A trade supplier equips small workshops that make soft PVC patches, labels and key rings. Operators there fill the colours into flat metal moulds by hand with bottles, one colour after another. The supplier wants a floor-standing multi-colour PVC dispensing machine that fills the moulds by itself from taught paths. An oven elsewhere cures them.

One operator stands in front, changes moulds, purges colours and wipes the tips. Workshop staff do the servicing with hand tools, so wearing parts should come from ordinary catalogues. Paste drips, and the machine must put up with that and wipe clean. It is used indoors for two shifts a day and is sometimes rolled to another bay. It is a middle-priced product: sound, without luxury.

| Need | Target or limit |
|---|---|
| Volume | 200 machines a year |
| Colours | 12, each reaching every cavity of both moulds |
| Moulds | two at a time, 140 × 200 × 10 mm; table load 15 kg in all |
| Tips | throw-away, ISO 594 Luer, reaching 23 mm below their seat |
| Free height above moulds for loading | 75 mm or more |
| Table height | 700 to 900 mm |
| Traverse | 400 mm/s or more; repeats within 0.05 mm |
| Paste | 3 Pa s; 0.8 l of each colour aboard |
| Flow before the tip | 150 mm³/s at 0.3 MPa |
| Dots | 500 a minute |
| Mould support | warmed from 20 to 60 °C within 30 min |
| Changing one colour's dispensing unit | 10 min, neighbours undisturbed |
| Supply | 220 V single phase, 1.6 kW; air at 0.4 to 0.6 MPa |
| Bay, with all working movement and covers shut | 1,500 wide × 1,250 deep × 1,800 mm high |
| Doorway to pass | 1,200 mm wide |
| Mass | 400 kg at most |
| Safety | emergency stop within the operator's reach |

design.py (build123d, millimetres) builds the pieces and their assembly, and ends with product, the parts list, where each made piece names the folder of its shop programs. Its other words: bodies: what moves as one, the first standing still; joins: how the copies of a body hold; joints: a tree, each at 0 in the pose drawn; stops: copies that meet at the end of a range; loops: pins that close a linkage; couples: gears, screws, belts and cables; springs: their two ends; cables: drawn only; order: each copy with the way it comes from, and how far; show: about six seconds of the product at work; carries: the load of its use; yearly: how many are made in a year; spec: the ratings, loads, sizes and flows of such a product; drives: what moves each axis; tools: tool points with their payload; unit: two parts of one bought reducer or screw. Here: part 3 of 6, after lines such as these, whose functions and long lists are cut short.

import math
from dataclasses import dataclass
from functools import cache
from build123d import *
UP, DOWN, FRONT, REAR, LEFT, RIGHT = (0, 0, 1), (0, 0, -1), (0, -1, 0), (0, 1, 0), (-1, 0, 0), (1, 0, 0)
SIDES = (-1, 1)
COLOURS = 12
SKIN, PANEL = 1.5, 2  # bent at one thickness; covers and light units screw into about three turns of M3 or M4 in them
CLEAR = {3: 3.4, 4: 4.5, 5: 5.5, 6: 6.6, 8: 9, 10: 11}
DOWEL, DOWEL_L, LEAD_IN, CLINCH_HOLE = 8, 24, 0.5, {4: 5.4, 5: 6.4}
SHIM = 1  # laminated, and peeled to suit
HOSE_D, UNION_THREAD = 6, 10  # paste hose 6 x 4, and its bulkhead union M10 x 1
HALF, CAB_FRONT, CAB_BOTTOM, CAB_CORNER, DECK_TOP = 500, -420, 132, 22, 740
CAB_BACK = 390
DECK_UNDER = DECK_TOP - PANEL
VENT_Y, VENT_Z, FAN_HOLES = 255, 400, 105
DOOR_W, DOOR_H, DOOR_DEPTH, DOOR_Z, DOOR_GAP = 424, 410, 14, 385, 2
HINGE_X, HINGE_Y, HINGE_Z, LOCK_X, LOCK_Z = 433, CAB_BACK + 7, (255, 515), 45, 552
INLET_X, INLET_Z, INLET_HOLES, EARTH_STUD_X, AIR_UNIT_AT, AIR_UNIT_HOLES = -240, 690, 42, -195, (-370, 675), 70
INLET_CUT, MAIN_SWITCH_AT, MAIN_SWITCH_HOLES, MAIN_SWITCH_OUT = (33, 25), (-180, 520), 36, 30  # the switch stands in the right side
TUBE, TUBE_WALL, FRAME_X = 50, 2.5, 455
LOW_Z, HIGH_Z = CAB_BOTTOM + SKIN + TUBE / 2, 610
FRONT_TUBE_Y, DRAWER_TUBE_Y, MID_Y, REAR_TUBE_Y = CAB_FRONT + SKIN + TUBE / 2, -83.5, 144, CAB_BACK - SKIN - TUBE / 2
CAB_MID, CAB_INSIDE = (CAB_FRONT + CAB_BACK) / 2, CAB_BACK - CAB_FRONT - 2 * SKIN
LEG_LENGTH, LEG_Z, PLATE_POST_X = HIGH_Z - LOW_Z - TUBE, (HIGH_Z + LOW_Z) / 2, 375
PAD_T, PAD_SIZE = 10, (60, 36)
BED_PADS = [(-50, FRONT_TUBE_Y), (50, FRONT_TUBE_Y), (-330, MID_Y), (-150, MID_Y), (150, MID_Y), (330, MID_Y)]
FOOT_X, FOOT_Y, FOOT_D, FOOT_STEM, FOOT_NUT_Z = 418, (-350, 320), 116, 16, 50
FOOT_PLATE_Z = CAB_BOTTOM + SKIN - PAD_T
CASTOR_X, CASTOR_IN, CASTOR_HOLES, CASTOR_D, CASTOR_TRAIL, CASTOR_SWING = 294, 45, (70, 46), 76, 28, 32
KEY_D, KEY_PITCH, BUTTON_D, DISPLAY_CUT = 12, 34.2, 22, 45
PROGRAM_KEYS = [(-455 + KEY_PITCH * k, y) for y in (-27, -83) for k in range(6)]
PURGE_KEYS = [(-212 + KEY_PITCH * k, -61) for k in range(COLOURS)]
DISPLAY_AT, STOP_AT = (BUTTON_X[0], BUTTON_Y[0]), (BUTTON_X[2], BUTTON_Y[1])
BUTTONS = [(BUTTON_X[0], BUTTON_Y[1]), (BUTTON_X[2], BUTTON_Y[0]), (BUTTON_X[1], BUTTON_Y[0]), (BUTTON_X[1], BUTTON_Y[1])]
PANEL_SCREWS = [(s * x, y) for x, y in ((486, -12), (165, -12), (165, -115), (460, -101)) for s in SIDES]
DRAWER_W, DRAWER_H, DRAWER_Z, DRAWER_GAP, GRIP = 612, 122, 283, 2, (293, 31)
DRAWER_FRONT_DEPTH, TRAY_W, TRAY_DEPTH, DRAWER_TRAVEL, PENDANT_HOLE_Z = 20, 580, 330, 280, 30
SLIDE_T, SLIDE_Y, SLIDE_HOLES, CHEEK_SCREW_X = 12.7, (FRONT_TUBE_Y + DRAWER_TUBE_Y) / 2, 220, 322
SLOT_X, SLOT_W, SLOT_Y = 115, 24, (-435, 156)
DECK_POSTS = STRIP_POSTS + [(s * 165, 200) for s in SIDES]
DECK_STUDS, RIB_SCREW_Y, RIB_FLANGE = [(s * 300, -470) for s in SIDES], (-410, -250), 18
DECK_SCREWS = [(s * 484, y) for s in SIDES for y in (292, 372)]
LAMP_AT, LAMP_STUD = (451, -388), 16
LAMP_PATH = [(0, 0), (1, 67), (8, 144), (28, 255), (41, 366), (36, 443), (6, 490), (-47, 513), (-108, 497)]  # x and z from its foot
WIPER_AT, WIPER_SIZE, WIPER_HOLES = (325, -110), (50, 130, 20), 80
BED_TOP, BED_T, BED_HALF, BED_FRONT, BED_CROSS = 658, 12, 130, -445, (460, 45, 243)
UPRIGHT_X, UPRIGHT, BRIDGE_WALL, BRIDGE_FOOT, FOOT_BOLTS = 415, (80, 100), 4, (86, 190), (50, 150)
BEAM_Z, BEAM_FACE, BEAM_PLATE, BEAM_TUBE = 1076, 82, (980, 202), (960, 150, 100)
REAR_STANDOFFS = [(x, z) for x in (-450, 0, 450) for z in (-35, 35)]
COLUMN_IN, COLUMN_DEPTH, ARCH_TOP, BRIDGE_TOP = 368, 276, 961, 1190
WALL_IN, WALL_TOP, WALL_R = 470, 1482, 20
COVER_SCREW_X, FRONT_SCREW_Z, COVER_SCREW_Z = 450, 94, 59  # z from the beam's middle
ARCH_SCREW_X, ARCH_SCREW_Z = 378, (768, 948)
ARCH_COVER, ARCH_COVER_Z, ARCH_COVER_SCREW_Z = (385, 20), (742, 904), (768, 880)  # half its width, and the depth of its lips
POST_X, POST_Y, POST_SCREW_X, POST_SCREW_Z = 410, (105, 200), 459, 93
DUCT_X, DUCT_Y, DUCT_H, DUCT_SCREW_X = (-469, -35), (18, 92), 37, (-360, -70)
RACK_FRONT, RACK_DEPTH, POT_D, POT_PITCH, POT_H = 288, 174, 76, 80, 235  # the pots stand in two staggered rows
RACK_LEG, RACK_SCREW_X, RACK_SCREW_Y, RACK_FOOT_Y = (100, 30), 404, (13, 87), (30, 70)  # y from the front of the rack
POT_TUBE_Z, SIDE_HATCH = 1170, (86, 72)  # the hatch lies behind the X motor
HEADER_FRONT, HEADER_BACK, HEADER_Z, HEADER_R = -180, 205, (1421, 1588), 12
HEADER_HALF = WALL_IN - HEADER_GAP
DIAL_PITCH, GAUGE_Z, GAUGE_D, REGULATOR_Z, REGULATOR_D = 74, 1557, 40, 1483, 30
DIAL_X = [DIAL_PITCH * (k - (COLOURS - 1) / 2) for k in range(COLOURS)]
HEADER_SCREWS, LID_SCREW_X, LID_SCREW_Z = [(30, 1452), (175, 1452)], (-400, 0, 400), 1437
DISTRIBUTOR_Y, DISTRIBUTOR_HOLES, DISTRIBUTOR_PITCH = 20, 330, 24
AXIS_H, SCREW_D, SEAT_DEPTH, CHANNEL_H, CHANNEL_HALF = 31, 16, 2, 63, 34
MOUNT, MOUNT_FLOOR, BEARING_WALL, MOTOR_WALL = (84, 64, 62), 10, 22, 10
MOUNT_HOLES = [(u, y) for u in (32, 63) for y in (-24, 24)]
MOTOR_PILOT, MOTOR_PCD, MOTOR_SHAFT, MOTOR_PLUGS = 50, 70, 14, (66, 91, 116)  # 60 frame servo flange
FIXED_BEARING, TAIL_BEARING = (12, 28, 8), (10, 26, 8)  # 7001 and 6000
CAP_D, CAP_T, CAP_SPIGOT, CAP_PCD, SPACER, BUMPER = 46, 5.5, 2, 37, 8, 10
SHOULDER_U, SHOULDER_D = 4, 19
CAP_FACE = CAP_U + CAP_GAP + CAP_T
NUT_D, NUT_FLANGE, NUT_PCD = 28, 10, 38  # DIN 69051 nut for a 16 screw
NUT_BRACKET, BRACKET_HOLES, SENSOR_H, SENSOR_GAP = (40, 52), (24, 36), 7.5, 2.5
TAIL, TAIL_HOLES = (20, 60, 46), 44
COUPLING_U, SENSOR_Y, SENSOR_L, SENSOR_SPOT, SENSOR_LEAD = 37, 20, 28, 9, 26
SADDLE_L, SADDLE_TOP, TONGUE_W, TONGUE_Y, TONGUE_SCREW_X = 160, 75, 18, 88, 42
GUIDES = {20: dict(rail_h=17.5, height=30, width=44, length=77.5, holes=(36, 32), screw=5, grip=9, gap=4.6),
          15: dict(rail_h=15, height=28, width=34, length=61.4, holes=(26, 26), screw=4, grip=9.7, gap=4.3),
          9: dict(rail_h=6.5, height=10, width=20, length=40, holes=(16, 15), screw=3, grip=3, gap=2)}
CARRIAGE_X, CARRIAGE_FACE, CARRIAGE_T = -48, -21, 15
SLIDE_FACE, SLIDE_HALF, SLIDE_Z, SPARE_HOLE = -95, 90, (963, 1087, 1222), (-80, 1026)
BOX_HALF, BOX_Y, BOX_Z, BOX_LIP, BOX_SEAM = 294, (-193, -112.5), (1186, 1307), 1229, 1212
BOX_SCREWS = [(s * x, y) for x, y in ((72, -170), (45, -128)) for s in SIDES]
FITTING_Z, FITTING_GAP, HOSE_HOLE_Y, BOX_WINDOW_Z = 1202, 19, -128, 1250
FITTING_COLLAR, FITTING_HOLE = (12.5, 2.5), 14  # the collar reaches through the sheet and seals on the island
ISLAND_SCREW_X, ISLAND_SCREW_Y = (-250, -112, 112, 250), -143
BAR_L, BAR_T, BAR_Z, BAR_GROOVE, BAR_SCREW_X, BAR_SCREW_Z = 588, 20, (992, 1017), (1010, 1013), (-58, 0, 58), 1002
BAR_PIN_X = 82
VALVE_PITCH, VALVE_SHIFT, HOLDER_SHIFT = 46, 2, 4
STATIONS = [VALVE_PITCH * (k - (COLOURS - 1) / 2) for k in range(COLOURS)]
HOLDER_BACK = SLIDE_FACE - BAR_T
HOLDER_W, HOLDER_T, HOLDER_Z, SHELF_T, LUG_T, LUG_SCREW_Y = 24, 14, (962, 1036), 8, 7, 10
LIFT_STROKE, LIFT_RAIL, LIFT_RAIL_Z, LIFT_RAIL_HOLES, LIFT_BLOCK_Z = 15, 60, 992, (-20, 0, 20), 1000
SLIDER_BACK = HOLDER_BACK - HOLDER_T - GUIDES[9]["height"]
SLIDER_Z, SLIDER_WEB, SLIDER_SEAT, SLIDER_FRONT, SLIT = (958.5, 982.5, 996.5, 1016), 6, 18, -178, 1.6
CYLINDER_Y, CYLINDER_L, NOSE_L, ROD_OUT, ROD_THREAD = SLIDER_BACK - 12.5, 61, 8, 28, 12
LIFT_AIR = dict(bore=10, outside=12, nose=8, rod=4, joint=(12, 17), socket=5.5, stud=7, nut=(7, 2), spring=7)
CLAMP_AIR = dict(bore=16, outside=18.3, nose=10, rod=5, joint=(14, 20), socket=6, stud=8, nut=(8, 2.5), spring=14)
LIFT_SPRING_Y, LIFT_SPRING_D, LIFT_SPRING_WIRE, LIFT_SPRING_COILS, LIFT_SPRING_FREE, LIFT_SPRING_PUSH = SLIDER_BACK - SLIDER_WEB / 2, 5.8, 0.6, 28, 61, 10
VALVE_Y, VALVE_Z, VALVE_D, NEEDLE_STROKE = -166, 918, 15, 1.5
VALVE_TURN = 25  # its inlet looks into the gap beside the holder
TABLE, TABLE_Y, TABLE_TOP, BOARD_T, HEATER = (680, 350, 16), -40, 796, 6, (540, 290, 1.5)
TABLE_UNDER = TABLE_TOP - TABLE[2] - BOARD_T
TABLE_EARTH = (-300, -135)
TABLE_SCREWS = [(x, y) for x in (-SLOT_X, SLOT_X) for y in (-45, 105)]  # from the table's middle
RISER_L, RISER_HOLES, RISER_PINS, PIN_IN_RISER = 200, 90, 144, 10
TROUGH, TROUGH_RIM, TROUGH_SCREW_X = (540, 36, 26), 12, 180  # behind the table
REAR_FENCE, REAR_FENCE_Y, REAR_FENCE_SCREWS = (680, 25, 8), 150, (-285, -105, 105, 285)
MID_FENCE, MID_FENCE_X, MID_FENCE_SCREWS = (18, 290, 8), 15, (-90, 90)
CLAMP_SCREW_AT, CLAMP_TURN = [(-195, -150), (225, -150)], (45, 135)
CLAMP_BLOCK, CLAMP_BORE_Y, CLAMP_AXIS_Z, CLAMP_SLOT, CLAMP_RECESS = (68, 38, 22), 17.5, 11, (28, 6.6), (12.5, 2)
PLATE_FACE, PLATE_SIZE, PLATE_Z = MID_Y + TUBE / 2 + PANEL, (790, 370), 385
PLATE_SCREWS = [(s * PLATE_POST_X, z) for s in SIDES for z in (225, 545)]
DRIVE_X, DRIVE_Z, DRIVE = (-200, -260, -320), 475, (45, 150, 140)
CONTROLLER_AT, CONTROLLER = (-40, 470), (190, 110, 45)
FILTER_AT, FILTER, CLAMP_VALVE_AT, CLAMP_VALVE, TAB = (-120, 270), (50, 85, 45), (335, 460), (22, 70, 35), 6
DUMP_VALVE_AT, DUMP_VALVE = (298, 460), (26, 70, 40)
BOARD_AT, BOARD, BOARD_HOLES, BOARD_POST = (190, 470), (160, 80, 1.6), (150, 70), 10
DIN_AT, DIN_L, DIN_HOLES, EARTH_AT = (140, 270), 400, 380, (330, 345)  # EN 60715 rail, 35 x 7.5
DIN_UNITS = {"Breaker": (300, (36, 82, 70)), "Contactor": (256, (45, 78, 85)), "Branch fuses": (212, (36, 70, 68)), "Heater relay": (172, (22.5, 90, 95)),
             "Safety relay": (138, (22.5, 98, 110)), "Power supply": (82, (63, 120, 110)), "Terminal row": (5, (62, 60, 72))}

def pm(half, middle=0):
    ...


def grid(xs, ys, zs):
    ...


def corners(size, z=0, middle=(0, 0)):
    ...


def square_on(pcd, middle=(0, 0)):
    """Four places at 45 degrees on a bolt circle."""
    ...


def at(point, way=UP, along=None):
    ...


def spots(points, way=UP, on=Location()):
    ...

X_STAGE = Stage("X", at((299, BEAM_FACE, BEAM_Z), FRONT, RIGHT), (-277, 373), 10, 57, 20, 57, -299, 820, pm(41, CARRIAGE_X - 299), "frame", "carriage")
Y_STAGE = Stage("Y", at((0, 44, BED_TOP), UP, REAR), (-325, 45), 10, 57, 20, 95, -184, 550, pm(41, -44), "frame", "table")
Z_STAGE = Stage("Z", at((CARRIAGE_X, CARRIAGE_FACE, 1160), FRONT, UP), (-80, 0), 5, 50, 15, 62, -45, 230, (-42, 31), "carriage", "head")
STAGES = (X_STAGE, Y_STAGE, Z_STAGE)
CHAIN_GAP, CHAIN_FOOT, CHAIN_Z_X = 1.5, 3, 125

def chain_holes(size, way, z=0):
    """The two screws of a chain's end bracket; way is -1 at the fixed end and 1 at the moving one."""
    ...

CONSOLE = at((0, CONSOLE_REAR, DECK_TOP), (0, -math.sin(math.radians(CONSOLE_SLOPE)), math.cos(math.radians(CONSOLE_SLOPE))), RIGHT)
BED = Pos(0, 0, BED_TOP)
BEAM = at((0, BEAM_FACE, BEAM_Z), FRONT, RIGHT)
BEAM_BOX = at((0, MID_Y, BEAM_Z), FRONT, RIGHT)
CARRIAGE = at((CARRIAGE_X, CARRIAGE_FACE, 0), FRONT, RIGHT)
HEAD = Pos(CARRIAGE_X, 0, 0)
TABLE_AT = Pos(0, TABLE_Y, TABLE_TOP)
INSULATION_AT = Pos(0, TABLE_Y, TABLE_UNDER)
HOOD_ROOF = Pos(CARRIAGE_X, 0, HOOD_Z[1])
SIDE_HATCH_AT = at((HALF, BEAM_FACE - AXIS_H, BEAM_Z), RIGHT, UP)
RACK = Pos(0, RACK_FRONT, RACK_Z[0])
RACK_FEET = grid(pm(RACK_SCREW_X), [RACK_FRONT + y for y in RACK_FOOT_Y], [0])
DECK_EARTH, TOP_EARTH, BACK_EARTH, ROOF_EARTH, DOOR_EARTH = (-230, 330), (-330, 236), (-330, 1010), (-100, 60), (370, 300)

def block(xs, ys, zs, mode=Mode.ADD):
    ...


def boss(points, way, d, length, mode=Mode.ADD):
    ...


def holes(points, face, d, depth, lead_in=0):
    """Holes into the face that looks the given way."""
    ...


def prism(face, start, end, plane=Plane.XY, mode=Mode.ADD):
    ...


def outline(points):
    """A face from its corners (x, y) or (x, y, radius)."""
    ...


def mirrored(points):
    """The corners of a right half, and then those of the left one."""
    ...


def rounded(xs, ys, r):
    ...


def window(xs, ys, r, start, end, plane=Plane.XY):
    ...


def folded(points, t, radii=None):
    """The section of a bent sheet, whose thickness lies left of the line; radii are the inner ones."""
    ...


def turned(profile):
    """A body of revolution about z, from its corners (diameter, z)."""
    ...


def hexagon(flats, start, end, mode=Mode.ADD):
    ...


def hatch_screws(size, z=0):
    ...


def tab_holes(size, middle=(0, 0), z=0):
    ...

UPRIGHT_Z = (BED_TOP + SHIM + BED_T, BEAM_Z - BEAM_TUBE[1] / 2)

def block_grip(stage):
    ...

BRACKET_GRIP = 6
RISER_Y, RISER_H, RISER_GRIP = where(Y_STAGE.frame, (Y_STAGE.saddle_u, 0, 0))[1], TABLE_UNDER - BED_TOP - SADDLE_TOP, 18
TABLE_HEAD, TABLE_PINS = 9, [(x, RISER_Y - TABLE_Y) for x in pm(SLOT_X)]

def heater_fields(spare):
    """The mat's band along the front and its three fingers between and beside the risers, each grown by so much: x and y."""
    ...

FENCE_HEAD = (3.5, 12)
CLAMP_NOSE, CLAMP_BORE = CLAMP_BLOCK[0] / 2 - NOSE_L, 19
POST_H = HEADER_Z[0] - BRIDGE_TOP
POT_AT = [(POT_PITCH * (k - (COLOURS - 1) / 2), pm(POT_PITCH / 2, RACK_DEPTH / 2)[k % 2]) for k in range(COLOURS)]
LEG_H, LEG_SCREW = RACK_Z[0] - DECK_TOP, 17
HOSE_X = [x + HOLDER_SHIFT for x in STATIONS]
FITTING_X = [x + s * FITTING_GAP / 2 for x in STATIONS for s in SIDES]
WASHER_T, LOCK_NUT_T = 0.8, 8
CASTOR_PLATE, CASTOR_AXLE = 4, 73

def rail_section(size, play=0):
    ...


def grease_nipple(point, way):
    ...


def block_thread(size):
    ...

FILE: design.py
@cache
def make_guide_block(size):
    guide = GUIDES[size]
    with BuildPart() as carriage:
        block(pm(0.33 * guide["length"]), pm(guide["width"] / 2), (guide["gap"], guide["height"]))
        block(pm(guide["length"] / 2), pm(guide["width"] / 2 - 0.5), (guide["gap"], guide["height"] - 0.5))  # end caps and wipers
        prism(rail_section(size, 0.04), *pm(guide["length"] / 2), Plane.YZ, Mode.SUBTRACT)
        holes(corners(guide["holes"], guide["height"]), UP, guide["screw"], block_thread(size))
        if size > 9:
            grease_nipple((guide["length"] / 2, 0, guide["height"] - 6), RIGHT)
    return carriage.part


LOCK_NUT_U = SHOULDER_U + 2 * FIXED_BEARING[2] + SPACER
SCREW_THREAD, SCREW_END = (LOCK_NUT_U - 1, LOCK_NUT_U + LOCK_NUT_T), 50


def make_ball_screw(stage):
    """Along z = u, with machined ends for the fixed and the floating bearing."""
    clip, (bore, _, wide) = stage.tail_u - TAIL[0], TAIL_BEARING
    with BuildPart() as screw:
        turned([(0, clip - 3), (bore - 1, clip - 3), (bore, clip - 2.5), (bore, clip - 1.05), (8, clip - 1.05), (8, clip), (bore, clip), (bore, clip + wide), (14, clip + wide), (14, clip + wide + 1),
                (SCREW_D, clip + wide + 2), (SCREW_D, SHOULDER_U), (FIXED_BEARING[0], SHOULDER_U), (FIXED_BEARING[0], SCREW_THREAD[1]), (10, SCREW_THREAD[1]), (10, SCREW_END - 0.5), (9, SCREW_END), (0, SCREW_END)])
    return screw.part


def make_ball_nut(length):
    with BuildPart() as nut:
        turned([(SCREW_D + 0.1, 0), (48, 0), (48, NUT_FLANGE), (NUT_D - 0.02, NUT_FLANGE), (NUT_D - 0.02, length), (SCREW_D + 0.1, length)])
        block(pm(25), pm(20), (0, length), Mode.INTERSECT)
        holes([(x, y, 0) for x, y in square_on(NUT_PCD)], DOWN, CLEAR[5], NUT_FLANGE)
        grease_nipple((NUT_PCD / 2, 0, 0), DOWN)
    return nut.part


def make_coupling():
    with BuildPart() as coupling:
        turned([(10, 0), (30, 0), (30, 12), (28, 12), (28, 23), (30, 23), (30, 35), (MOTOR_SHAFT, 35), (MOTOR_SHAFT, 16), (10, 16)])
        for z in (0, 23):
            block((0, 15), pm(0.6), (z, z + 12), Mode.SUBTRACT)
            holes([(10, 12, z + 6)], REAR, 5.6, 6)
    return coupling.part


MOTOR_FLANGE = 7


def make_servo_motor(length, plugs):
    with BuildPart() as motor:
        prism(rounded(pm(30), pm(30), 4), 0, MOTOR_FLANGE)
        prism(outline(mirrored([(19, -30), (19, -19, 3), (30, -19), (30, 19), (19, 19, 3), (19, 30)])), MOTOR_FLANGE, length - 28)
        prism(outline(mirrored([(12, -29), (29, -12), (29, 12), (12, 29)])), length - 28, length)  # encoder
        boss([(0, 0, 0)], DOWN, MOTOR_PILOT - 0.02, 3)
        for z in MOTOR_PLUGS[:plugs]:
            block((-42, -28), pm(9), pm(8, z))
        holes([(x, y, 0) for x, y in square_on(MOTOR_PCD)], DOWN, CLEAR[5], MOTOR_FLANGE)
        holes([(0, 0, -3)], DOWN, MOTOR_SHAFT + 0.1, 23)
        holes([(0, 0, length - 34)], UP, 32.2, length - 54)
    return motor.part


def make_servo_rotor(length):
    with BuildPart() as rotor:
        turned([(0, -30), (MOTOR_SHAFT - 1, -30), (MOTOR_SHAFT, -29.5), (MOTOR_SHAFT, 20.05), (32, 20.05), (32, length - 34.05), (0, length - 34.05)])
    return rotor.part


def make_limit_switch():
    with BuildPart() as switch:
        prism(rounded(pm(SENSOR_L / 2), pm(6), 1.5), 0, SENSOR_H)
        holes([(SENSOR_SPOT, 0, SENSOR_H)], UP, 7, 0.2)  # sensing face
        holes([(0, 0, SENSOR_H)], UP, CLEAR[3], SENSOR_H)
    return switch.part


def chain_cheeks(size, x, outer):
    """One hinge of a link: two eyes outside, or two pins inside."""
    _, width, height = size
    wall, pin = chain_wall(size), height / 4
    for side in SIDES:
        ys = (side * (width / 2 - wall / 2 + 0.1), side * width / 2) if outer else (side * (width / 2 - wall), side * (width / 2 - wall / 2 - 0.1))
        boss([(x, ys[0], 0)], (0, side, 0), height, abs(ys[1] - ys[0]))
        block((x, x + (height / 2 + 1) * (1 if outer else -1)), ys, pm(height / 2))
        boss([(x, ys[0], 0)], (0, side, 0), pin + 0.2 * outer, wall, Mode.SUBTRACT if outer else Mode.ADD)


def chain_wall(size):
    return 7 if size[2] > 20 else 5


@cache
def make_link(size):
    pitch, width, height = size
    xs = (height / 2 + 1, pitch - height / 2 - 1)
    with BuildPart() as link:
        block(xs, pm(width / 2), pm(height / 2))
        block(xs, pm(width / 2 - chain_wall(size)), pm(height / 2 - chain_wall(size) / 2), Mode.SUBTRACT)
        chain_cheeks(size, 0, True)
        chain_cheeks(size, pitch, False)
    return link.part


@cache
def make_chain_end(size, way):
    _, width, height = size
    xs, foot = (way * (height / 2 + 1), way * (height / 2 + 22)), -height / 2 - CHAIN_GAP
    with BuildPart() as end:
        block(xs, pm(width / 2), (foot, height / 2))
        block(xs, pm(width / 2 - chain_wall(size) + 1), (foot + CHAIN_FOOT, height / 2), Mode.SUBTRACT)
        chain_cheeks(size, 0, way > 0)
        holes(chain_holes(size, way, CHAIN_FOOT), UP, CLEAR[4], CHAIN_FOOT)
    return end.part


# Bought units: air
def make_air_cylinder(air):
    """Its shoulder lies on z = 0, the nose below."""
    bore, outside, nose, guide, floor = air["bore"], air["outside"], air["nose"], air["rod"] + 0.05, CYLINDER_L - 17 - LIFT_STROKE
    with BuildPart() as cylinder:
        turned([(guide, -NOSE_L), (nose, -NOSE_L), (nose, 0), (outside, 0), (outside, 8), (outside - 1, 9), (outside - 1, CYLINDER_L - 10), (outside, CYLINDER_L - 9), (outside, CYLINDER_L),
                (5, CYLINDER_L), (5, CYLINDER_L - 5), (2, CYLINDER_L - 5), (2, CYLINDER_L - 12), (bore, CYLINDER_L - 12), (bore, floor), (guide, floor)])
    return cylinder.part


def make_cylinder_rod(air):
    d, piston = air["rod"], air["bore"] - 0.05
    with BuildPart() as rod:
        turned([(0, -ROD_OUT), (d - 0.8, -ROD_OUT), (d, 0.4 - ROD_OUT), (d, CYLINDER_L - 17), (piston, CYLINDER_L - 17), (piston, CYLINDER_L - 12), (0, CYLINDER_L - 12)])
    return rod.part


def joint_socket(air):
    """The half of a floating joint that takes the rod; its mouth lies on z = 0."""
    (outside, length), d, deep = air["joint"], air["rod"], air["socket"] + 1
    turned([(d, 0), (d + 3, 0), (d + 3, -4), (outside, -5), (outside, 4 - length), (0, 4 - length), (0, -deep), (d, -deep)])
    hexagon(air["nut"][0], -4, 0)
    holes([(0, 0, 0)], UP, d, deep)


def joint_stud(air):
    (_, length), d = air["joint"], air["rod"]
    turned([(0, 4 - length), (d + 1, 4 - length), (d + 1, -length), (d, -length), (d, -length - air["stud"]), (0, -length - air["stud"])])
    hexagon(air["nut"][0], -length, 2.5 - length)


def make_lift_joint():
    """It floats by 0.5 and swivels by 5 degrees, so that only the guide leads the slider; drawn as one piece"""
    with BuildPart() as joint:
        joint_socket(LIFT_AIR)
        joint_stud(LIFT_AIR)
    return joint.part


SWIVEL_Z, SWIVEL_BALL = -12, 8


def make_swivel_socket():
    with BuildPart() as socket:
        joint_socket(CLAMP_AIR)
        with Locations((0, 0, SWIVEL_Z)):
            Sphere(SWIVEL_BALL / 2 + 0.03, mode=Mode.SUBTRACT)
        holes([(0, 0, 4 - CLAMP_AIR["joint"][1])], DOWN, 6, 3)
    return socket.part


def make_swivel_stud():
    with BuildPart() as stud:
        joint_stud(CLAMP_AIR)
        block(pm(5), pm(5), (2.5 - CLAMP_AIR["joint"][1], 0), Mode.SUBTRACT)
        boss([(0, 0, SWIVEL_Z)], DOWN, 4.5, CLAMP_AIR["joint"][1] + SWIVEL_Z)
        with Locations((0, 0, SWIVEL_Z)):
            Sphere(SWIVEL_BALL / 2)
    return stud.part


FITTING_L, ELBOW_Z, ELBOW_REACH, STUB = 13.5, 13, 9, 3.5
HOSE_FITTING_L, UNION_ENDS = 17, (-12, 18)


def make_air_fitting():
    """Push-in fitting for a 4 tube."""
    with BuildPart() as fitting:
        hexagon(10, 0, 9)
        turned([(0, -STUB), (5, -STUB), (5, 0), (7, 0), (7, FITTING_L - 1.5), (9, FITTING_L - 1.5), (9, FITTING_L), (0, FITTING_L)])
        holes([(0, 0, FITTING_L)], UP, 4, FITTING_L - 1)
        holes([(0, 0, FITTING_L)], UP, 2.5, FITTING_L + STUB)
    return fitting.part


BOX_FITTING_L, BOX_FITTING_STUB = 12, 7


def make_box_fitting():
    """Push-in fitting for a 4 tube; the O-ring in its collar seals on z = 0."""
    collar, high = FITTING_COLLAR
    with BuildPart() as fitting:
        hexagon(14, high, high + 4.5)
        turned([(0, -BOX_FITTING_STUB), (10, -BOX_FITTING_STUB), (10, 0), (collar, 0), (collar, high), (7, high), (7, BOX_FITTING_L - 1.5), (9, BOX_FITTING_L - 1.5), (9, BOX_FITTING_L), (0, BOX_FITTING_L)])
        holes([(0, 0, BOX_FITTING_L)], UP, 4, BOX_FITTING_L - 1)
        holes([(0, 0, BOX_FITTING_L)], UP, 2.5, BOX_FITTING_L + BOX_FITTING_STUB)
    return fitting.part


def make_paste_fitting():
    with BuildPart() as fitting:
        hexagon(8, 0, 4)
        hexagon(10, 8, HOSE_FITTING_L)  # cap nut
        turned([(0, -STUB), (5, -STUB), (5, 0), (7.5, 0), (7.5, 8), (0, 8)])
        holes([(0, 0, HOSE_FITTING_L)], UP, HOSE_D, 8)
        holes([(0, 0, HOSE_FITTING_L)], UP, 3, HOSE_FITTING_L + STUB)
    return fitting.part


def make_hose_union():
    """Parts the long hose from the short one; its shoulder lies on z = 0, under the sheet."""
    low, high = UNION_ENDS
    with BuildPart() as union:
        hexagon(13, -4, 0)
        hexagon(12, low, low + 7)  # cap nut
        boss([(0, 0, low)], UP, UNION_THREAD, high - low)
        holes([(0, 0, high)], UP, HOSE_D, 8)
        holes([(0, 0, low)], DOWN, HOSE_D, 8)
        holes([(0, 0, high)], UP, 4, high - low)
    return union.part


def make_elbow():
    """Its needles throttle the air both ways and hold the lift to 150 mm/s: 2.5 mJ at each end."""
    with BuildPart() as elbow:
        hexagon(8, 0, 6)
        turned([(0, -STUB), (5, -STUB), (5, 0), (7, 0), (7, ELBOW_Z + 4), (0, ELBOW_Z + 4)])
        boss([(0, 0, ELBOW_Z + 4)], UP, 4.5, 4)
        boss([(0, 0, ELBOW_Z)], FRONT, 7.6, ELBOW_REACH)
        holes([(0, -ELBOW_REACH, ELBOW_Z)], FRONT, 4, ELBOW_REACH + 1)
        holes([(0, 0, -STUB)], DOWN, 2.5, STUB + ELBOW_Z)
    return elbow.part


ISLAND_X, ISLAND_BACK, ISLAND_TOP, ISLAND_FOOT = STATIONS[-1] / 2 + VALVE_PITCH / 4, -150, 78, 4
ISLAND_PORTS = [(x - ISLAND_X, BOX_Y[0] + PANEL, FITTING_Z - BOX_Z[0] - PANEL) for x in FITTING_X if x > 0]


def island(side):
    """Manifold with twelve 3/2 solenoid valves, for six lifts and six needles"""
    front = BOX_Y[0] + PANEL
    with BuildPart() as manifold:
        prism(outline([(front, 0, 3), (ISLAND_SCREW_Y + 6, 0), (ISLAND_SCREW_Y + 6, ISLAND_FOOT), (ISLAND_BACK, ISLAND_FOOT), (ISLAND_BACK, 26), (front, 26)]), *pm(ISLAND_X - 0.5), Plane.YZ)
        for x, _, _ in ISLAND_PORTS:
            block(pm(7.5, x), (front + 9, ISLAND_BACK), (26, ISLAND_TOP - 10))
        block(pm(ISLAND_X - 3), (ISLAND_BACK - 16, ISLAND_BACK), (ISLAND_TOP - 10, ISLAND_TOP))  # wiring bar
        holes(ISLAND_PORTS, FRONT, 10, 8)
        holes([(x - side * ISLAND_X, y, 0) for x, y in BOX_SCREWS[:2] if x * side > 0], DOWN, 9, 3)
        holes([(x - side * ISLAND_X, ISLAND_SCREW_Y, ISLAND_FOOT) for x in ISLAND_SCREW_X if x * side > 0], UP, CLEAR[4], ISLAND_FOOT)
    return manifold.part


def make_left_island():
    return island(-1)


def make_right_island():
    return island(1)


GAUGE_BACK, REGULATOR_BODY, REGULATOR_PORTS = 34, (40, 48), 12


def make_gauge():
    with BuildPart() as gauge:
        turned([(0, 0), (39, 0), (39, 2), (37.5, 2), (41, 6), (45, 6), (48, 3.5), (48, 0), (GAUGE_D, 0), (GAUGE_D, -22), (12, -22), (12, -GAUGE_BACK), (0, -GAUGE_BACK)])
    return gauge.part


def make_gauge_dial():
    with BuildPart() as dial:
        boss([(0, 0, 0)], UP, 39, 2)
        boss([(0, 0, 2)], UP, 2, 1.2)
        with PolarLocations(16, 11, -45, 270, endpoint=True):
            block(pm(2), pm(0.35), (1.6, 2), Mode.SUBTRACT)
    return dial.part


def make_gauge_pointer():
    with BuildPart() as pointer:
        prism(outline([(-1.8, -10), (1.8, -10), (0.4, 15), (-0.4, 15)]), 2, 2.6)
        boss([(0, 0, 2)], UP, 5, 1.2)
        holes([(0, 0, 2)], DOWN, 2, 1.2)
    return pointer.part

def make_regulator():
    """The panel's inner face lies on z = 0."""
    side, depth = REGULATOR_BODY
    with BuildPart() as regulator:
        prism(rounded(pm(side / 2), pm(side / 2), 5), -depth, 0)
        turned([(0, 0), (REGULATOR_D, 0), (REGULATOR_D, 11), (29.5, 11), (28, 35), (25, 37), (19, 37), (19, 36.4), (0, 36.4)])
        with PolarLocations(15.2, 16):
            holes([(0, 0, 37)], UP, 2.6, 20)
        holes(grid([0], (*pm(REGULATOR_PORTS), 0), [-depth]), DOWN, 4, 10)  # outlet, gauge and inlet
    return regulator.part


DISTRIBUTOR_PORTS = [DISTRIBUTOR_PITCH * (k - (COLOURS - 1) / 2) for k in range(COLOURS)]


def make_distributor():
    with BuildPart() as bar:
        block(pm(DISTRIBUTOR_HOLES / 2 + 8), pm(12), (0, 3))
        block(pm(DISTRIBUTOR_HOLES / 2 - 10), pm(12), (0, 24))
        boss(grid(DISTRIBUTOR_PORTS, [0], [24]), UP, 10, 10)
        holes(grid(pm(DISTRIBUTOR_HOLES / 2), [0], [3]), UP, CLEAR[4], 3)
    return bar.part


POT_PORTS, POT_PORT_H = 20, 10


def make_pot():
    """A clamp ring holds its lid, which carries the dip tube's coupling, a cock that shuts the air off and vents the pot, and a safety valve."""
    with BuildPart() as pot:
        turned([(0, 0), (POT_D - 4, 0), (POT_D, 2), (POT_D, POT_H - 18), (POT_D + 10, POT_H - 16), (POT_D + 10, POT_H - 4), (POT_D, POT_H - 2), (POT_D - 4, POT_H), (0, POT_H)])
        holes([(0, 0, POT_H - 5)], UP, POT_D - 3, POT_H - 8)
        block((POT_D / 2, POT_D / 2 + 16), pm(7), (POT_H - 16, POT_H - 4))  # the ring's lugs and their thumb screw
        boss([(POT_D / 2 + 11, 0, POT_H - 10)], REAR, 12, 24)
        boss([(0, 0, POT_H)], UP, 14, 1.5 * POT_PORT_H)  # paste coupling
        holes([(0, 0, POT_H + 1.5 * POT_PORT_H)], UP, HOSE_D, 25)
        block(pm(7, -POT_PORTS), pm(12), (POT_H, POT_H + 1.7 * POT_PORT_H))  # cock and its lever
        block(pm(2, -POT_PORTS), (-4, 26), (POT_H + 1.7 * POT_PORT_H, POT_H + 22))
        holes([(-POT_PORTS, -12, POT_H + POT_PORT_H)], FRONT, 4, 10)
        boss([(POT_PORTS, 0, POT_H)], UP, 12, 24)  # safety valve
    return pot.part


def make_air_unit():
    """Shut-off valve, filter and regulator; the panel lies on z = 0."""
    with BuildPart() as unit:
        prism(rounded(pm(AIR_UNIT_HOLES / 2 + 8), pm(16), 3), 0, 8)
        prism(rounded(pm(25), pm(22), 4), 8, 55)
        prism(rounded(pm(20), pm(8), 5), -8, 0)
        boss([(0, 22, 30)], REAR, 34, 40)
        boss([(0, -22, 30)], FRONT, 40, 55)
        boss([(0, 0, 55)], UP, 16, 18)  # quick coupling for the 8 hose
        holes(grid(pm(AIR_UNIT_HOLES / 2), [0], [8]), UP, 4, 8)
    return unit.part


# Bought units: electrics
def make_tabbed_unit(size):
    """A housing with a screw tab above and below."""
    width, height, depth = size
    with BuildPart() as unit:
        prism(rounded(pm(width / 2), pm(height / 2), 2), 0, depth)
        block(pm(9), pm(height / 2 + 2 * TAB), (0, 3))
        holes(tab_holes(size, z=3), UP, CLEAR[4], 3)
        block(pm(width / 2 - 5), (0, height / 2 - 10), (depth - 1, depth), Mode.SUBTRACT)
    return unit.part


def make_din_rail():
    with BuildPart() as rail:
        prism(folded([(-17.5, 6.5), (-13.5, 6.5), (-13.5, 0), (13.5, 0), (13.5, 6.5), (17.5, 6.5)], 1, [0.5] * 4), *pm(DIN_L / 2), Plane.YZ)
        holes(grid(pm(DIN_HOLES / 2), [0], [1]), UP, CLEAR[4], 1)
    return rail.part


def make_din_unit(size):
    width, height, depth = size
    with BuildPart() as unit:
        block(pm(width / 2), pm(height / 2), (4, depth - 12))
        block(pm(width / 2), pm(22), (depth - 12, depth))
        block(pm(width / 2), pm(17.5), (6.5, 7.5), Mode.SUBTRACT)
        block(pm(width / 2), pm(17), (4, 6.5), Mode.SUBTRACT)
    return unit.part


def make_earth_lug():
    with BuildPart() as lug:
        turned([(4.3, 0), (9, 0), (9, 1), (4.3, 1)])
        block(pm(2), (3, 16), (0, 1))
        boss([(0, 8, 2.4)], REAR, 4.4, 8)
    return lug.part


def make_inlet():
    with BuildPart() as inlet:
        prism(rounded(pm(26.5), pm(15), 5), 0, 3)
        prism(rounded(pm(INLET_CUT[0] / 2 - 0.2), pm(INLET_CUT[1] / 2 - 0.2), 2), -24, 0)
        window(pm(14.5), pm(10.5), 2, -16, 3)
        for x, y in ((-6.5, -4), (6.5, -4), (0, 4)):
            block(pm(2.5, x), pm(1, y), (-16, -2))
        holes(grid(pm(INLET_HOLES / 2), [0], [3]), UP, CLEAR[3], 3)
    return inlet.part


MAIN_SWITCH_BACK, MAIN_SWITCH_PLATE = 62, 4


def make_main_switch():
    """The sheet's outer face lies on z = 0."""
    with BuildPart() as switch:
        prism(rounded(pm(24), pm(24), 3), -MAIN_SWITCH_BACK, -SKIN)
        block(pm(2.5), pm(2.5), (-SKIN, 12))
        holes(corners((MAIN_SWITCH_HOLES,) * 2, -SKIN), UP, 4, 10)
    return switch.part


def make_switch_plate():
    with BuildPart() as plate:
        prism(rounded(pm(26), pm(26), 4), 0, MAIN_SWITCH_PLATE)
        holes(corners((MAIN_SWITCH_HOLES,) * 2, MAIN_SWITCH_PLATE), UP, CLEAR[4], MAIN_SWITCH_PLATE)
        holes([(0, 0, MAIN_SWITCH_PLATE)], UP, 12, MAIN_SWITCH_PLATE)
        holes([(0, 0, 0)], DOWN, 17, 2)
    return plate.part


def make_switch_knob():
    with BuildPart() as knob:
        turned([(0, 0.5), (16, 0.5), (16, 2), (11.9, 2), (11.9, MAIN_SWITCH_PLATE), (38, MAIN_SWITCH_PLATE), (38, 12), (0, 12)])
        prism(rounded(pm(5), pm(19), 4), MAIN_SWITCH_PLATE, MAIN_SWITCH_OUT)
        block(pm(2.55), pm(2.55), (0, 13), Mode.SUBTRACT)
        holes([(5, 11, 20)], RIGHT, 7, 10)  # for a padlock
    return knob.part


def make_fan():
    with BuildPart() as fan:
        prism(rounded(pm(60), pm(60), 5), 0, 25)
        holes([(0, 0, 25)], UP, 114, 25)
        boss([(0, 0, 0)], UP, 44, 24)
        with PolarLocations(0, 7):
            prism(outline([(20, -5), (58, -14), (58, 8), (20, 5)]), 10, 12)
            block((20, 58), pm(1.5), (0, 3))
        holes(corners((FAN_HOLES, FAN_HOLES), 25), UP, 4, 25)
    return fan.part


KEY_BACK, BUTTON_BACK, DISPLAY_BACK = 20, 38, 70


def make_key():
    with BuildPart() as key:
        turned([(0, -KEY_BACK + 4), (KEY_D, -KEY_BACK + 4), (KEY_D, 0), (14.5, 0), (13, 1.5), (9.4, 1.5), (9.4, 0.8), (8.6, 0.8), (8.6, 2.6), (6, 3.4), (0, 3.6)])
        for x in pm(2.5):
            block(pm(0.3, x), pm(1.4), (-KEY_BACK, 4 - KEY_BACK))
    return key.part


def make_button_body():
    with BuildPart() as body:
        turned([(0, -BUTTON_BACK), (BUTTON_D - 0.5, -BUTTON_BACK), (BUTTON_D - 0.5, -14), (BUTTON_D, -14), (BUTTON_D, 0), (28, 0), (28, 12), (26.5, 13), (24, 13), (24, 8), (0, 8)])
    return body.part


def make_button_cap():
    with BuildPart() as cap:
        turned([(0, 8), (23.9, 8), (23.9, 14), (22, 15), (0, 15)])
    return cap.part


def make_stop_knob():
    with BuildPart() as knob:
        turned([(0, 8), (23.9, 8), (23.9, 13.5), (30, 13.5), (30, 26), (40, 27), (40, 31), (34, 34), (18, 35.5), (0, 36)])
    return knob.part


def make_thermostat():
    with BuildPart() as case:
        prism(rounded(pm(24), pm(24), 2), 0, 5)
        prism(rounded(pm(22.3), pm(22.3), 1), -DISPLAY_BACK, 0)
        block(pm(20), (-8, 20), (4, 5), Mode.SUBTRACT)
        boss(grid((-15, -5, 5, 15), [-16], [5]), UP, 6, 0.8)
    return case.part


def make_thermostat_screen():
    with BuildPart() as screen:
        block(pm(20), (-8, 20), (4, 5))
    return screen.part


def make_thermostat_clip():
    with BuildPart() as clip:
        prism(rounded(pm(25), pm(25), 2), -10, 0)
        window(pm(22.3), pm(22.3), 1, -10, 0)
    return clip.part


def make_heater():
    with BuildPart() as mat:
        for xs, ys in heater_fields(0):
            prism(rounded(xs, ys, 8), -HEATER[2], 0)
    return mat.part


def make_wiper_pad():
    length, width, height = WIPER_SIZE
    with BuildPart() as pad:
        prism(rounded(pm(length / 2 - SKIN), pm(width / 2 - SKIN), 2), SKIN + 3, height + 1)
        prism(rounded(pm(length / 2 - 2 * SKIN), pm(width / 2 - 2 * SKIN), 2), SKIN, SKIN + 3)
        holes(grid([0], pm(WIPER_HOLES / 2), [SKIN]), DOWN, 10, 3)
    return pad.part


def make_pendant():
    with BuildPart() as pendant:
        prism(outline(mirrored([(38, -115, 12), (38, 10, 30), (62, 35, 20), (62, 115, 14)])), 0, 30)
        window(pm(42), (48, 102), 2, 28.5, 30)
        boss(grid(pm(22) + (0,), range(-95, 30, 22), [30]), UP, 14, 1.5)
    return pendant.part


def lamp_line():
    return Edge.make_spline([Vector(x, 0, z) for x, z in LAMP_PATH], [Vector(UP), Vector(-math.cos(math.radians(LAMP_DIP)), 0, -math.sin(math.radians(LAMP_DIP)))])


LAMP_DIP, LAMP_NECK, LAMP_RIBS = 33, (17.5, 20.5), 130


def make_lamp_neck():
    """A corrugated gooseneck on its stud."""
    line, steps = lamp_line(), 2 * LAMP_RIBS
    rings = [Wire.make_circle(LAMP_NECK[1 - k % 2] / 2, Plane(line @ (k / steps), x_dir=REAR, z_dir=line % (k / steps))) for k in range(steps + 1)]
    with BuildPart() as neck:
        add(Solid.make_loft(rings, ruled=True))
        boss([(0, 0, 0)], DOWN, LAMP_STUD, 14)
    return neck.part


def make_lamp_head():
    with BuildPart() as head:
        turned([(0, 0), (22, 0), (25, 3), (25, 58), (40, 64), (43, 68), (43, 140), (41, 142), (36, 142), (36, 139), (0, 139)])
    return head.part


# Places of the copies
def on_stages(places):
    return [stage.frame * p for stage in STAGES for p in places(stage)]


def along_screw(u, way=RIGHT):
    return at((u, 0, AXIS_H), way, REAR)


def round_screw(u, pcd, way):
    return spots([(u, y, z) for y, z in square_on(pcd, (0, AXIS_H))], way)


def rails(stage):
    return [stage.frame * Pos(stage.rail_u, y, -SEAT_DEPTH) for y in pm(stage.rail_y)]


def blocks(stage):
    """Each has its grease nipple outward."""
    return [stage.frame * Pos(u, y, -SEAT_DEPTH) * Rot(0, 0, turn) for y in pm(stage.rail_y) for u, turn in zip(stage.block_u, (180, 0))]


def rail_screws(stage):
    return [rail * Pos(u, 0, GUIDES[stage.guide]["grip"]) for rail in rails(stage) for u in stage.rail_holes]


def block_screws(stage):
    return spots(stage.block_holes(stage.block_top + block_grip(stage)), UP, stage.frame)


def each(places, *moves):
    return [place * move for place in places for move in moves]


def facing(y, way=FRONT):
    """For a flat piece that is drawn in x and z of the product."""
    return at((0, y, 0), way, RIGHT if way == FRONT else LEFT)


def on_console(points, z=0):
    return [CONSOLE * Pos(x, y, z) for x, y in points]


def turned_round(x, y, z):
    return [Pos(-x, y, z) * Rot(0, 0, 180), Pos(x, y, z)]


PLATE = facing(PLATE_FACE, REAR)
FEET = [Pos(x, y, 0) for y in FOOT_Y for x in pm(FOOT_X)]
CORNERS = [(side, inward, y) for inward, y in zip((1, -1), FOOT_Y) for side in SIDES]
CASTORS = [Pos(side * CASTOR_X, y + inward * CASTOR_IN, FOOT_PLATE_Z) for side, inward, y in CORNERS]
FORKS = [place * Rot(0, 0, 90 - side * (90 + CASTOR_SWING)) for place, (side, _, _) in zip(CASTORS, CORNERS)]
SLIDES = turned_round(TRAY_W / 2 + SLIDE_T, SLIDE_Y, DRAWER_Z)
CHEEKS = turned_round(TRAY_W / 2 + SLIDE_T, SLIDE_Y, LOW_Z + TUBE / 2)
DOOR_FACE = CAB_BACK + 1 + DOOR_DEPTH
DOORS = [at((x, DOOR_FACE, DOOR_Z), FRONT, RIGHT) for x in pm(DOOR_GAP + DOOR_W / 2)]
LOCKS = [at((x, DOOR_FACE, LOCK_Z), REAR, LEFT) for x in pm(LOCK_X)]
GAUGES = [at((x, HEADER_FRONT, GAUGE_Z), FRONT, RIGHT) for x in DIAL_X]
REGULATORS = [at((x, HEADER_FRONT + SKIN, REGULATOR_Z), FRONT, RIGHT) for x in DIAL_X]
HOLDERS = [HEAD * Pos(x, HOLDER_BACK, BAR_Z[1]) for x in HOSE_X]
LIFT_RAILS = [HEAD * at((x, HOLDER_BACK - HOLDER_T, LIFT_RAIL_Z), FRONT, UP) for x in HOSE_X]
SLIDERS = [HEAD * Pos(x, SLIDER_BACK, LIFT_BLOCK_Z) for x in HOSE_X]
LIFT_CYLINDERS = [HEAD * Pos(x, CYLINDER_Y, HOLDER_Z[1]) for x in HOSE_X]
VALVES = [HEAD * Pos(x + VALVE_SHIFT, VALVE_Y, VALVE_Z) * Rot(0, 0, VALVE_TURN) for x in STATIONS]
CLAMPS = [TABLE_AT * Pos(*p, 0) * Rot(0, 0, turn) for p, turn in zip(CLAMP_SCREW_AT, CLAMP_TURN)]
CLAMP_CYLINDERS = [place * at((CLAMP_NOSE, side * CLAMP_BORE_Y, CLAMP_AXIS_Z), LEFT, REAR) for place, side in zip(CLAMPS, SIDES[::-1])]
LIFT_JOINTS, SWIVELS = each(LIFT_CYLINDERS, Pos(0, 0, LIFT_AIR["socket"] - ROD_OUT)), each(CLAMP_CYLINDERS, Pos(0, 0, CLAMP_AIR["socket"] - ROD_OUT))
PUSHER_X = CLAMP_NOSE + ROD_OUT - CLAMP_AIR["socket"] + CLAMP_AIR["joint"][1]
TROUGH_AT = TABLE_AT * Pos(0, TABLE[1] / 2, -TROUGH[2])
POTS = [RACK * Pos(*p, SKIN) for p in POT_AT]
MAIN_SWITCH = at((HALF, *MAIN_SWITCH_AT), RIGHT, REAR)
AIR_UNIT = at((AIR_UNIT_AT[0], CAB_BACK, AIR_UNIT_AT[1]), REAR, LEFT)
LAMP = Pos(*LAMP_AT, DECK_TOP)
FAN = at((HALF - SKIN, VENT_Y, VENT_Z), LEFT, REAR)
INLET = at((INLET_X, CAB_BACK, INLET_Z), REAR, LEFT)
BOARD_PLACE = PLATE * Pos(*BOARD_AT, BOARD_POST)
TRAY = Pos(0, CAB_FRONT + DRAWER_FRONT_DEPTH + TRAY_DEPTH / 2, DRAWER_Z - DRAWER_H / 2)
PENDANT = Pos(0, -240, DRAWER_Z - DRAWER_H / 2 + SKIN)
TABBED = [(DRIVE, (x, DRIVE_Z)) for x in DRIVE_X] + [(CONTROLLER, CONTROLLER_AT), (FILTER, FILTER_AT), (CLAMP_VALVE, CLAMP_VALVE_AT), (DUMP_VALVE, DUMP_VALVE_AT)]
DOOR_NAMES = ("Right door-1", "Left door-1")  # as seen from behind
EARTH_STUDS = {"Cabinet back-1": (at((EARTH_STUD_X, CAB_BACK - SKIN, INLET_Z), FRONT, LEFT), SKIN), "Deck-1": (at((*DECK_EARTH, DECK_UNDER), DOWN, REAR), PANEL),
               "Bridge top-1": (at((*TOP_EARTH, BRIDGE_TOP - PANEL), DOWN, RIGHT), PANEL), "Bridge back-1": (at((BACK_EARTH[0], COLUMN_DEPTH - PANEL, BACK_EARTH[1]), FRONT, UP), PANEL),
               "Hood roof-1": (HOOD_ROOF * at((*ROOF_EARTH, 0), DOWN, REAR), PANEL),
               **{name: (at((x, DOOR_FACE - SKIN, DOOR_EARTH[1]), FRONT, RIGHT), SKIN) for name, x in zip(DOOR_NAMES, pm(DOOR_EARTH[0]))}}
EARTH_SCREWS = {"Electrics plate-1": PLATE * Pos(*EARTH_AT, 0), "Table-1": TABLE_AT * at((*TABLE_EARTH, -TABLE[2]), DOWN, LEFT)}
EARTHS = {**{name: place for name, (place, _) in EARTH_STUDS.items()}, **EARTH_SCREWS}
# Each pair is a round pin and a diamond pin, pressed into the piece that is named: bridge, carriage, both risers, table and valve bar
PIN_PAIRS = [(["Bed-1"] * 2, [BED * Pos(x, MID_Y + FOOT_BOLTS[1] / 2, -BED_T) for x in pm(UPRIGHT_X)]),
             (["X saddle-1"] * 2, [CARRIAGE * at((0, z, -CARRIAGE_T - DOWEL_L / 2), UP, REAR) for z in pm(TONGUE_Y, BEAM_Z)]),
             *[(["Y saddle-1"] * 2, [at((x, y, BED_TOP + SADDLE_TOP - DOWEL_L / 2), UP, REAR) for y in pm(RISER_PINS / 2, RISER_Y)]) for x in pm(SLOT_X)],
             (["Riser-1", "Riser-2"], [INSULATION_AT * Pos(*p, -PIN_IN_RISER) for p in TABLE_PINS]),
             (["Z slide-1"] * 2, [HEAD * at((x, SLIDE_FACE + DOWEL_L / 2, BAR_SCREW_Z), FRONT, RIGHT) for x in pm(BAR_PIN_X)])]
HEADER_SEATS = [at((side * HEADER_HALF, y, z), (side, 0, 0), (0, side, 0)) for side in SIDES for y, z in HEADER_SCREWS]
TRAY_SEATS = spots(grid(DUCT_SCREW_X, [sum(DUCT_Y) / 2], [BRIDGE_TOP + SKIN]))
BRIDGE_BOLTS = [BED * Pos(p) for x in pm(UPRIGHT_X) for p in corners(FOOT_BOLTS, 0, (x, MID_Y))]
ON_LUG = Pos(0, 0, WASHER_T + 1)
FENCE_SEAT = REAR_FENCE[2] - FENCE_HEAD[0]

AT = {
    "Side tube": [at((x, CAB_MID, z), FRONT, RIGHT) * Rot(0, 0, 180 * (z == HIGH_Z)) for z in (LOW_Z, HIGH_Z) for x in pm(FRAME_X)],
    "Cross tube": [at((0, y, z), RIGHT, REAR) * Rot(0, 0, 180 * (z == HIGH_Z)) for y, z in ((MID_Y, LOW_Z), (REAR_TUBE_Y, LOW_Z), (FRONT_TUBE_Y, HIGH_Z), (MID_Y, HIGH_Z), (REAR_TUBE_Y, HIGH_Z))],
    "Drawer tube": [at((0, y, LOW_Z), RIGHT, REAR) for y in (FRONT_TUBE_Y, DRAWER_TUBE_Y)],
    "Leg": [Pos(x, y, LEG_Z) * Rot(0, 0, 180 * (y > 0)) for y in (FRONT_TUBE_Y, REAR_TUBE_Y) for x in pm(FRAME_X)],
    "Plate post": [Pos(x, MID_Y, LEG_Z) for x in pm(PLATE_POST_X)],
    "Bed pad": [Pos(x, y, HIGH_Z + TUBE / 2) for x, y in BED_PADS],
    "Foot plate": [at((side * FOOT_X, y, FOOT_PLATE_Z + PAD_T / 2), (0, 0, side * inward), (side, 0, 0)) for side, inward, y in CORNERS],
    "Castor plate": CASTORS, "Castor fork": FORKS,
    "Castor axle": each(FORKS, at((CASTOR_TRAIL, 0, -CASTOR_AXLE), REAR)),
    "Castor screw": each(CASTORS, *spots(corners(CASTOR_HOLES, -CASTOR_PLATE), DOWN)),
    "Foot": FEET, "Foot pad": FEET, "Foot nut": each(FEET, Pos(0, 0, FOOT_NUT_Z)),
    "Foot lock nut": each(FEET, at((0, 0, FOOT_PLATE_Z), DOWN)),
    "Hinge pin": [Pos(x, HINGE_Y, z) for x in pm(HINGE_X) for z in HINGE_Z],
    "Hinge eye": [Pos(x, HINGE_Y, z) * Rot(0, 0, 180 * (x < 0)) for x in pm(HINGE_X) for z in HINGE_Z],
    "Lock body": LOCKS, "Lock cam": LOCKS, "Lock nut": each(LOCKS, at((0, 0, -SKIN), DOWN)),
    "Drawer cheek": CHEEKS, "Slide outer": SLIDES, "Slide inner": SLIDES,
    "Cheek screw": spots(grid(pm(CHEEK_SCREW_X), (FRONT_TUBE_Y, DRAWER_TUBE_Y), [LOW_Z + TUBE / 2 + PANEL])),
    "Slide screw": each(SLIDES, *spots(grid([PANEL], pm(SLIDE_HOLES / 2), [0]), RIGHT)),
    "Tray screw": each(SLIDES, *spots(grid([-SLIDE_T - SKIN], pm(SLIDE_HOLES / 2), [0]), LEFT)),
    "Fan screw": each([FAN], *spots(corners((FAN_HOLES, FAN_HOLES), -SKIN), DOWN)),
    "Inlet screw": each([INLET], *spots(grid(pm(INLET_HOLES / 2), [0], [3]))),
    "Plate screw": [PLATE * Pos(*p, 0) for p in PLATE_SCREWS],
    "Servo drive": [PLATE * Pos(x, DRIVE_Z, 0) for x in DRIVE_X],
    "Unit screw": [PLATE * Pos(p) for size, middle in TABBED for p in tab_holes(size, middle, 3)],
    "DIN screw": [PLATE * Pos(x, DIN_AT[1], 1) for x in pm(DIN_HOLES / 2, DIN_AT[0])],
    **{name: [PLATE * Pos(x, DIN_AT[1], 0)] for name, (x, _) in DIN_UNITS.items()},
    "Earth stud": [place * Pos(0, 0, -t) for place, t in EARTH_STUDS.values()], "Earth nut": [place * ON_LUG for place, _ in EARTH_STUDS.values()],
    "Toothed washer": list(EARTHS.values()), "Earth lug": each(EARTHS.values(), Pos(0, 0, WASHER_T)), "Earth screw": each(EARTH_SCREWS.values(), ON_LUG),
    "Switch plate screw": each([MAIN_SWITCH], *spots(corners((MAIN_SWITCH_HOLES,) * 2, MAIN_SWITCH_PLATE))),
    "Board post": [PLATE * Pos(p) for p in corners(BOARD_HOLES, 0, BOARD_AT)],
    "Board screw": [BOARD_PLACE * Pos(p) for p in corners(BOARD_HOLES, BOARD[2])],
    "Key": on_console(PROGRAM_KEYS + PURGE_KEYS), "Key nut": each(on_console(PROGRAM_KEYS + PURGE_KEYS, -SKIN), Rot(180, 0, 0)),
    "Button body": on_console(BUTTONS), "Red cap": on_console(BUTTONS[:2]),
    "Button nut": each(on_console(BUTTONS + [STOP_AT], -SKIN), Rot(180, 0, 0)),
    "Panel screw": on_console(PANEL_SCREWS),
    "Bed shim": [BED * Pos(*p, -BED_T - SHIM) for p in BED_PADS], "Bed screw": [BED * Pos(*p, 0) for p in BED_PADS],
    "Rib screw": [BED * at((side * (BED_HALF + SKIN), y, -BED_T / 2), (side, 0, 0)) for side in SIDES for y in RIB_SCREW_Y],
    "Deck stud": spots([(*p, DECK_TOP) for p in DECK_STUDS], DOWN), "Deck nut": spots([(*p, DECK_UNDER - PANEL) for p in DECK_STUDS], DOWN),
    "Deck post": [BED * Pos(*p, 0) for p in DECK_POSTS],
    "Deck post screw": [Pos(*p, DECK_TOP) for p in DECK_POSTS],
    "Deck screw": [Pos(*p, DECK_TOP) for p in DECK_SCREWS],
    "Hatch screw": spots(hatch_screws(SIDE_HATCH, SKIN), UP, SIDE_HATCH_AT),
    "Wiper screw": spots(grid([WIPER_AT[0]], pm(WIPER_HOLES / 2, WIPER_AT[1]), [DECK_TOP + SKIN])),
    "Bridge foot": [BED * Pos(x, MID_Y, SHIM) for x in pm(UPRIGHT_X)],
    "Upright": [Pos(x, MID_Y, sum(UPRIGHT_Z) / 2) for x in pm(UPRIGHT_X)],
    "Bridge shim": BRIDGE_BOLTS, "Bridge screw": each(BRIDGE_BOLTS, Pos(0, 0, SHIM + BED_T)),
    "Dowel": [places[0] for _, places in PIN_PAIRS], "Diamond pin": [places[1] for _, places in PIN_PAIRS],
    "X rail": rails(X_STAGE), "Y rail": rails(Y_STAGE), "Z rail": rails(Z_STAGE),
    "X block": blocks(X_STAGE), "Y block": blocks(Y_STAGE), "Z block": blocks(Z_STAGE),
    "X rail screw": rail_screws(X_STAGE), "Y rail screw": rail_screws(Y_STAGE), "Z rail screw": rail_screws(Z_STAGE),
    "X block screw": block_screws(X_STAGE), "Y block screw": block_screws(Y_STAGE), "Z block screw": block_screws(Z_STAGE),
    "Motor mount": on_stages(lambda s: [Location()]),
    "Mount screw": on_stages(lambda s: [Pos(u, y, MOUNT_FLOOR) for u, y in MOUNT_HOLES]),
    "Bearing inner": on_stages(lambda s: [along_screw(SHOULDER_U + k * FIXED_BEARING[2]) for k in (0, 1)]),
    "Bearing outer": on_stages(lambda s: [along_screw(SHOULDER_U + k * FIXED_BEARING[2]) for k in (0, 1)]),
    "Bearing cap": on_stages(lambda s: [along_screw(CAP_FACE, LEFT)]),
    "Cap screw": on_stages(lambda s: round_screw(CAP_FACE, CAP_PCD, RIGHT)),
    "Bearing spacer": on_stages(lambda s: [along_screw(LOCK_NUT_U - SPACER)]),
    "Bearing nut": on_stages(lambda s: [along_screw(LOCK_NUT_U)]),
    "Coupling": on_stages(lambda s: [along_screw(COUPLING_U)]),
    "Servo motor": on_stages(lambda s: [along_screw(MOUNT[0])])[:2], "Servo rotor": on_stages(lambda s: [along_screw(MOUNT[0])])[:2],
    "Motor screw": on_stages(lambda s: round_screw(MOUNT[0] + MOTOR_FLANGE, MOTOR_PCD, RIGHT)),
    "Nut bracket": on_stages(lambda s: [Pos(s.bracket_u, 0, 0)]),
    "Nut screw": on_stages(lambda s: round_screw(s.nut_u, NUT_PCD, LEFT)),
    "Bracket screw": on_stages(lambda s: spots(s.bracket_holes(CHANNEL_H + BRACKET_GRIP))),
    "Bumper": on_stages(lambda s: [along_screw(-BUMPER), along_screw(s.tail_u)]),
    "Tail support": on_stages(lambda s: [Pos(s.tail_u, 0, 0)]),
    "Tail screw": on_stages(lambda s: spots(grid([s.tail_u - TAIL[0] / 2], pm(TAIL_HOLES / 2), [TAIL[2]]))),
    "Tail inner": on_stages(lambda s: [along_screw(s.tail_u - TAIL[0])]), "Tail outer": on_stages(lambda s: [along_screw(s.tail_u - TAIL[0])]),
    "Tail clip": on_stages(lambda s: [along_screw(s.tail_u - TAIL[0] - 1.02)]),
    "Limit switch": on_stages(lambda s: [at((u, side * SENSOR_Y, 0), UP, (way, 0, 0)) for u, side, way in s.sensors]),
    "Switch screw": on_stages(lambda s: [Pos(u, side * SENSOR_Y, SENSOR_H) for u, side, _ in s.sensors]),
    "Lead bush": spots(Y_STAGE.lead_holes(0), UP, Y_STAGE.frame) + spots(X_STAGE.lead_holes(0), UP, X_STAGE.frame) + spots(X_STAGE.lead_holes(-BED_T - BEAM_TUBE[2]), DOWN, X_STAGE.frame),
    "Riser": [Pos(x, RISER_Y, TABLE_UNDER - RISER_H) for x in pm(SLOT_X)],
    "Riser screw": spots(grid(pm(SLOT_X), pm(RISER_HOLES / 2, RISER_Y), [TABLE_UNDER - RISER_H + RISER_GRIP])),
    "Table screw": [TABLE_AT * Pos(*p, TABLE_HEAD - TABLE[2]) for p in TABLE_SCREWS],
    "Fence screw": spots(grid(REAR_FENCE_SCREWS, [REAR_FENCE_Y], [FENCE_SEAT]) + grid([MID_FENCE_X], MID_FENCE_SCREWS, [FENCE_SEAT]), UP, TABLE_AT),
    "Trough screw": spots(grid(pm(TROUGH_SCREW_X), [SKIN], [TROUGH[2] - TABLE[2] / 2]), REAR, TROUGH_AT),
    "Clamp screw": each(CLAMPS, Pos(0, 0, CLAMP_BLOCK[2] - CLAMP_RECESS[1])),
    "Pusher": [place * Pos(PUSHER_X, side * CLAMP_BORE_Y, CLAMP_AXIS_Z) for place, side in zip(CLAMPS, SIDES[::-1])],
    "Clamp cylinder": CLAMP_CYLINDERS, "Clamp rod": CLAMP_CYLINDERS, "Clamp rod nut": SWIVELS, "Swivel socket": SWIVELS, "Swivel stud": SWIVELS,
    "Air cylinder": LIFT_CYLINDERS, "Cylinder rod": LIFT_CYLINDERS, "Rod nut": LIFT_JOINTS, "Lift joint": LIFT_JOINTS,
    "Lift bolt": spots(grid(HOSE_X, [LIFT_SPRING_Y], [SLIDER_Z[-1]]), UP, HEAD), "Lift spring": spots(grid(HOSE_X, [LIFT_SPRING_Y], [HOLDER_Z[1]]), UP, HEAD),
    "Standoff": spots(grid(pm(COVER_SCREW_X), pm(FRONT_SCREW_Z), [0]), UP, BEAM) + spots([(x, z, -BEAM_TUBE[2] / 2) for x, z in REAR_STANDOFFS], DOWN, BEAM_BOX),
    "Front screw": spots(grid(pm(COVER_SCREW_X), [0], pm(FRONT_SCREW_Z, BEAM_Z)) + grid(pm(ARCH_SCREW_X), [0], ARCH_SCREW_Z), FRONT),
    "Back screw": spots([(x, COLUMN_DEPTH, BEAM_Z + z) for x, z in REAR_STANDOFFS], REAR),
    "Arch cover screw": spots(grid(pm(ARCH_SCREW_X), [COLUMN_DEPTH + SKIN], ARCH_COVER_SCREW_Z), REAR),
    "X cover screw": spots(grid(pm(COVER_SCREW_X), [-PANEL], pm(COVER_SCREW_Z, BEAM_Z)), FRONT),
    "Inner wall": [Pos(x, 0, BRIDGE_TOP) for x in pm(WALL_IN + PANEL / 2)],
    "Post": [Pos(0, 0, BRIDGE_TOP + POST_H / 2) * Rot(0, turn, 0) for turn in (180, 0)],
    "Post cover": [at((side * POST_SCREW_X, POST_Y[0] - SKIN / 2, BRIDGE_TOP + POST_H / 2), FRONT, (side, 0, 0)) for side in SIDES],
    "Post screw": spots(grid(pm(POST_SCREW_X), [POST_Y[0] - SKIN], pm(POST_SCREW_Z, BRIDGE_TOP + POST_H / 2)), FRONT),
    "Tray washer": TRAY_SEATS, "Cable tray screw": each(TRAY_SEATS, Pos(0, 0, WASHER_T)),

    "Rack leg": [at((side * (RACK_SCREW_X - LEG_SCREW), RACK_FRONT + RACK_LEG[0] / 2, DECK_TOP + LEG_H / 2), (side, 0, 0), (0, side, 0)) for side in SIDES],
    "Leg screw": spots(RACK_FEET, UP, Pos(0, 0, DECK_TOP + PANEL)), "Rack screw": spots(grid(pm(RACK_SCREW_X), RACK_SCREW_Y, [SKIN]), UP, RACK),
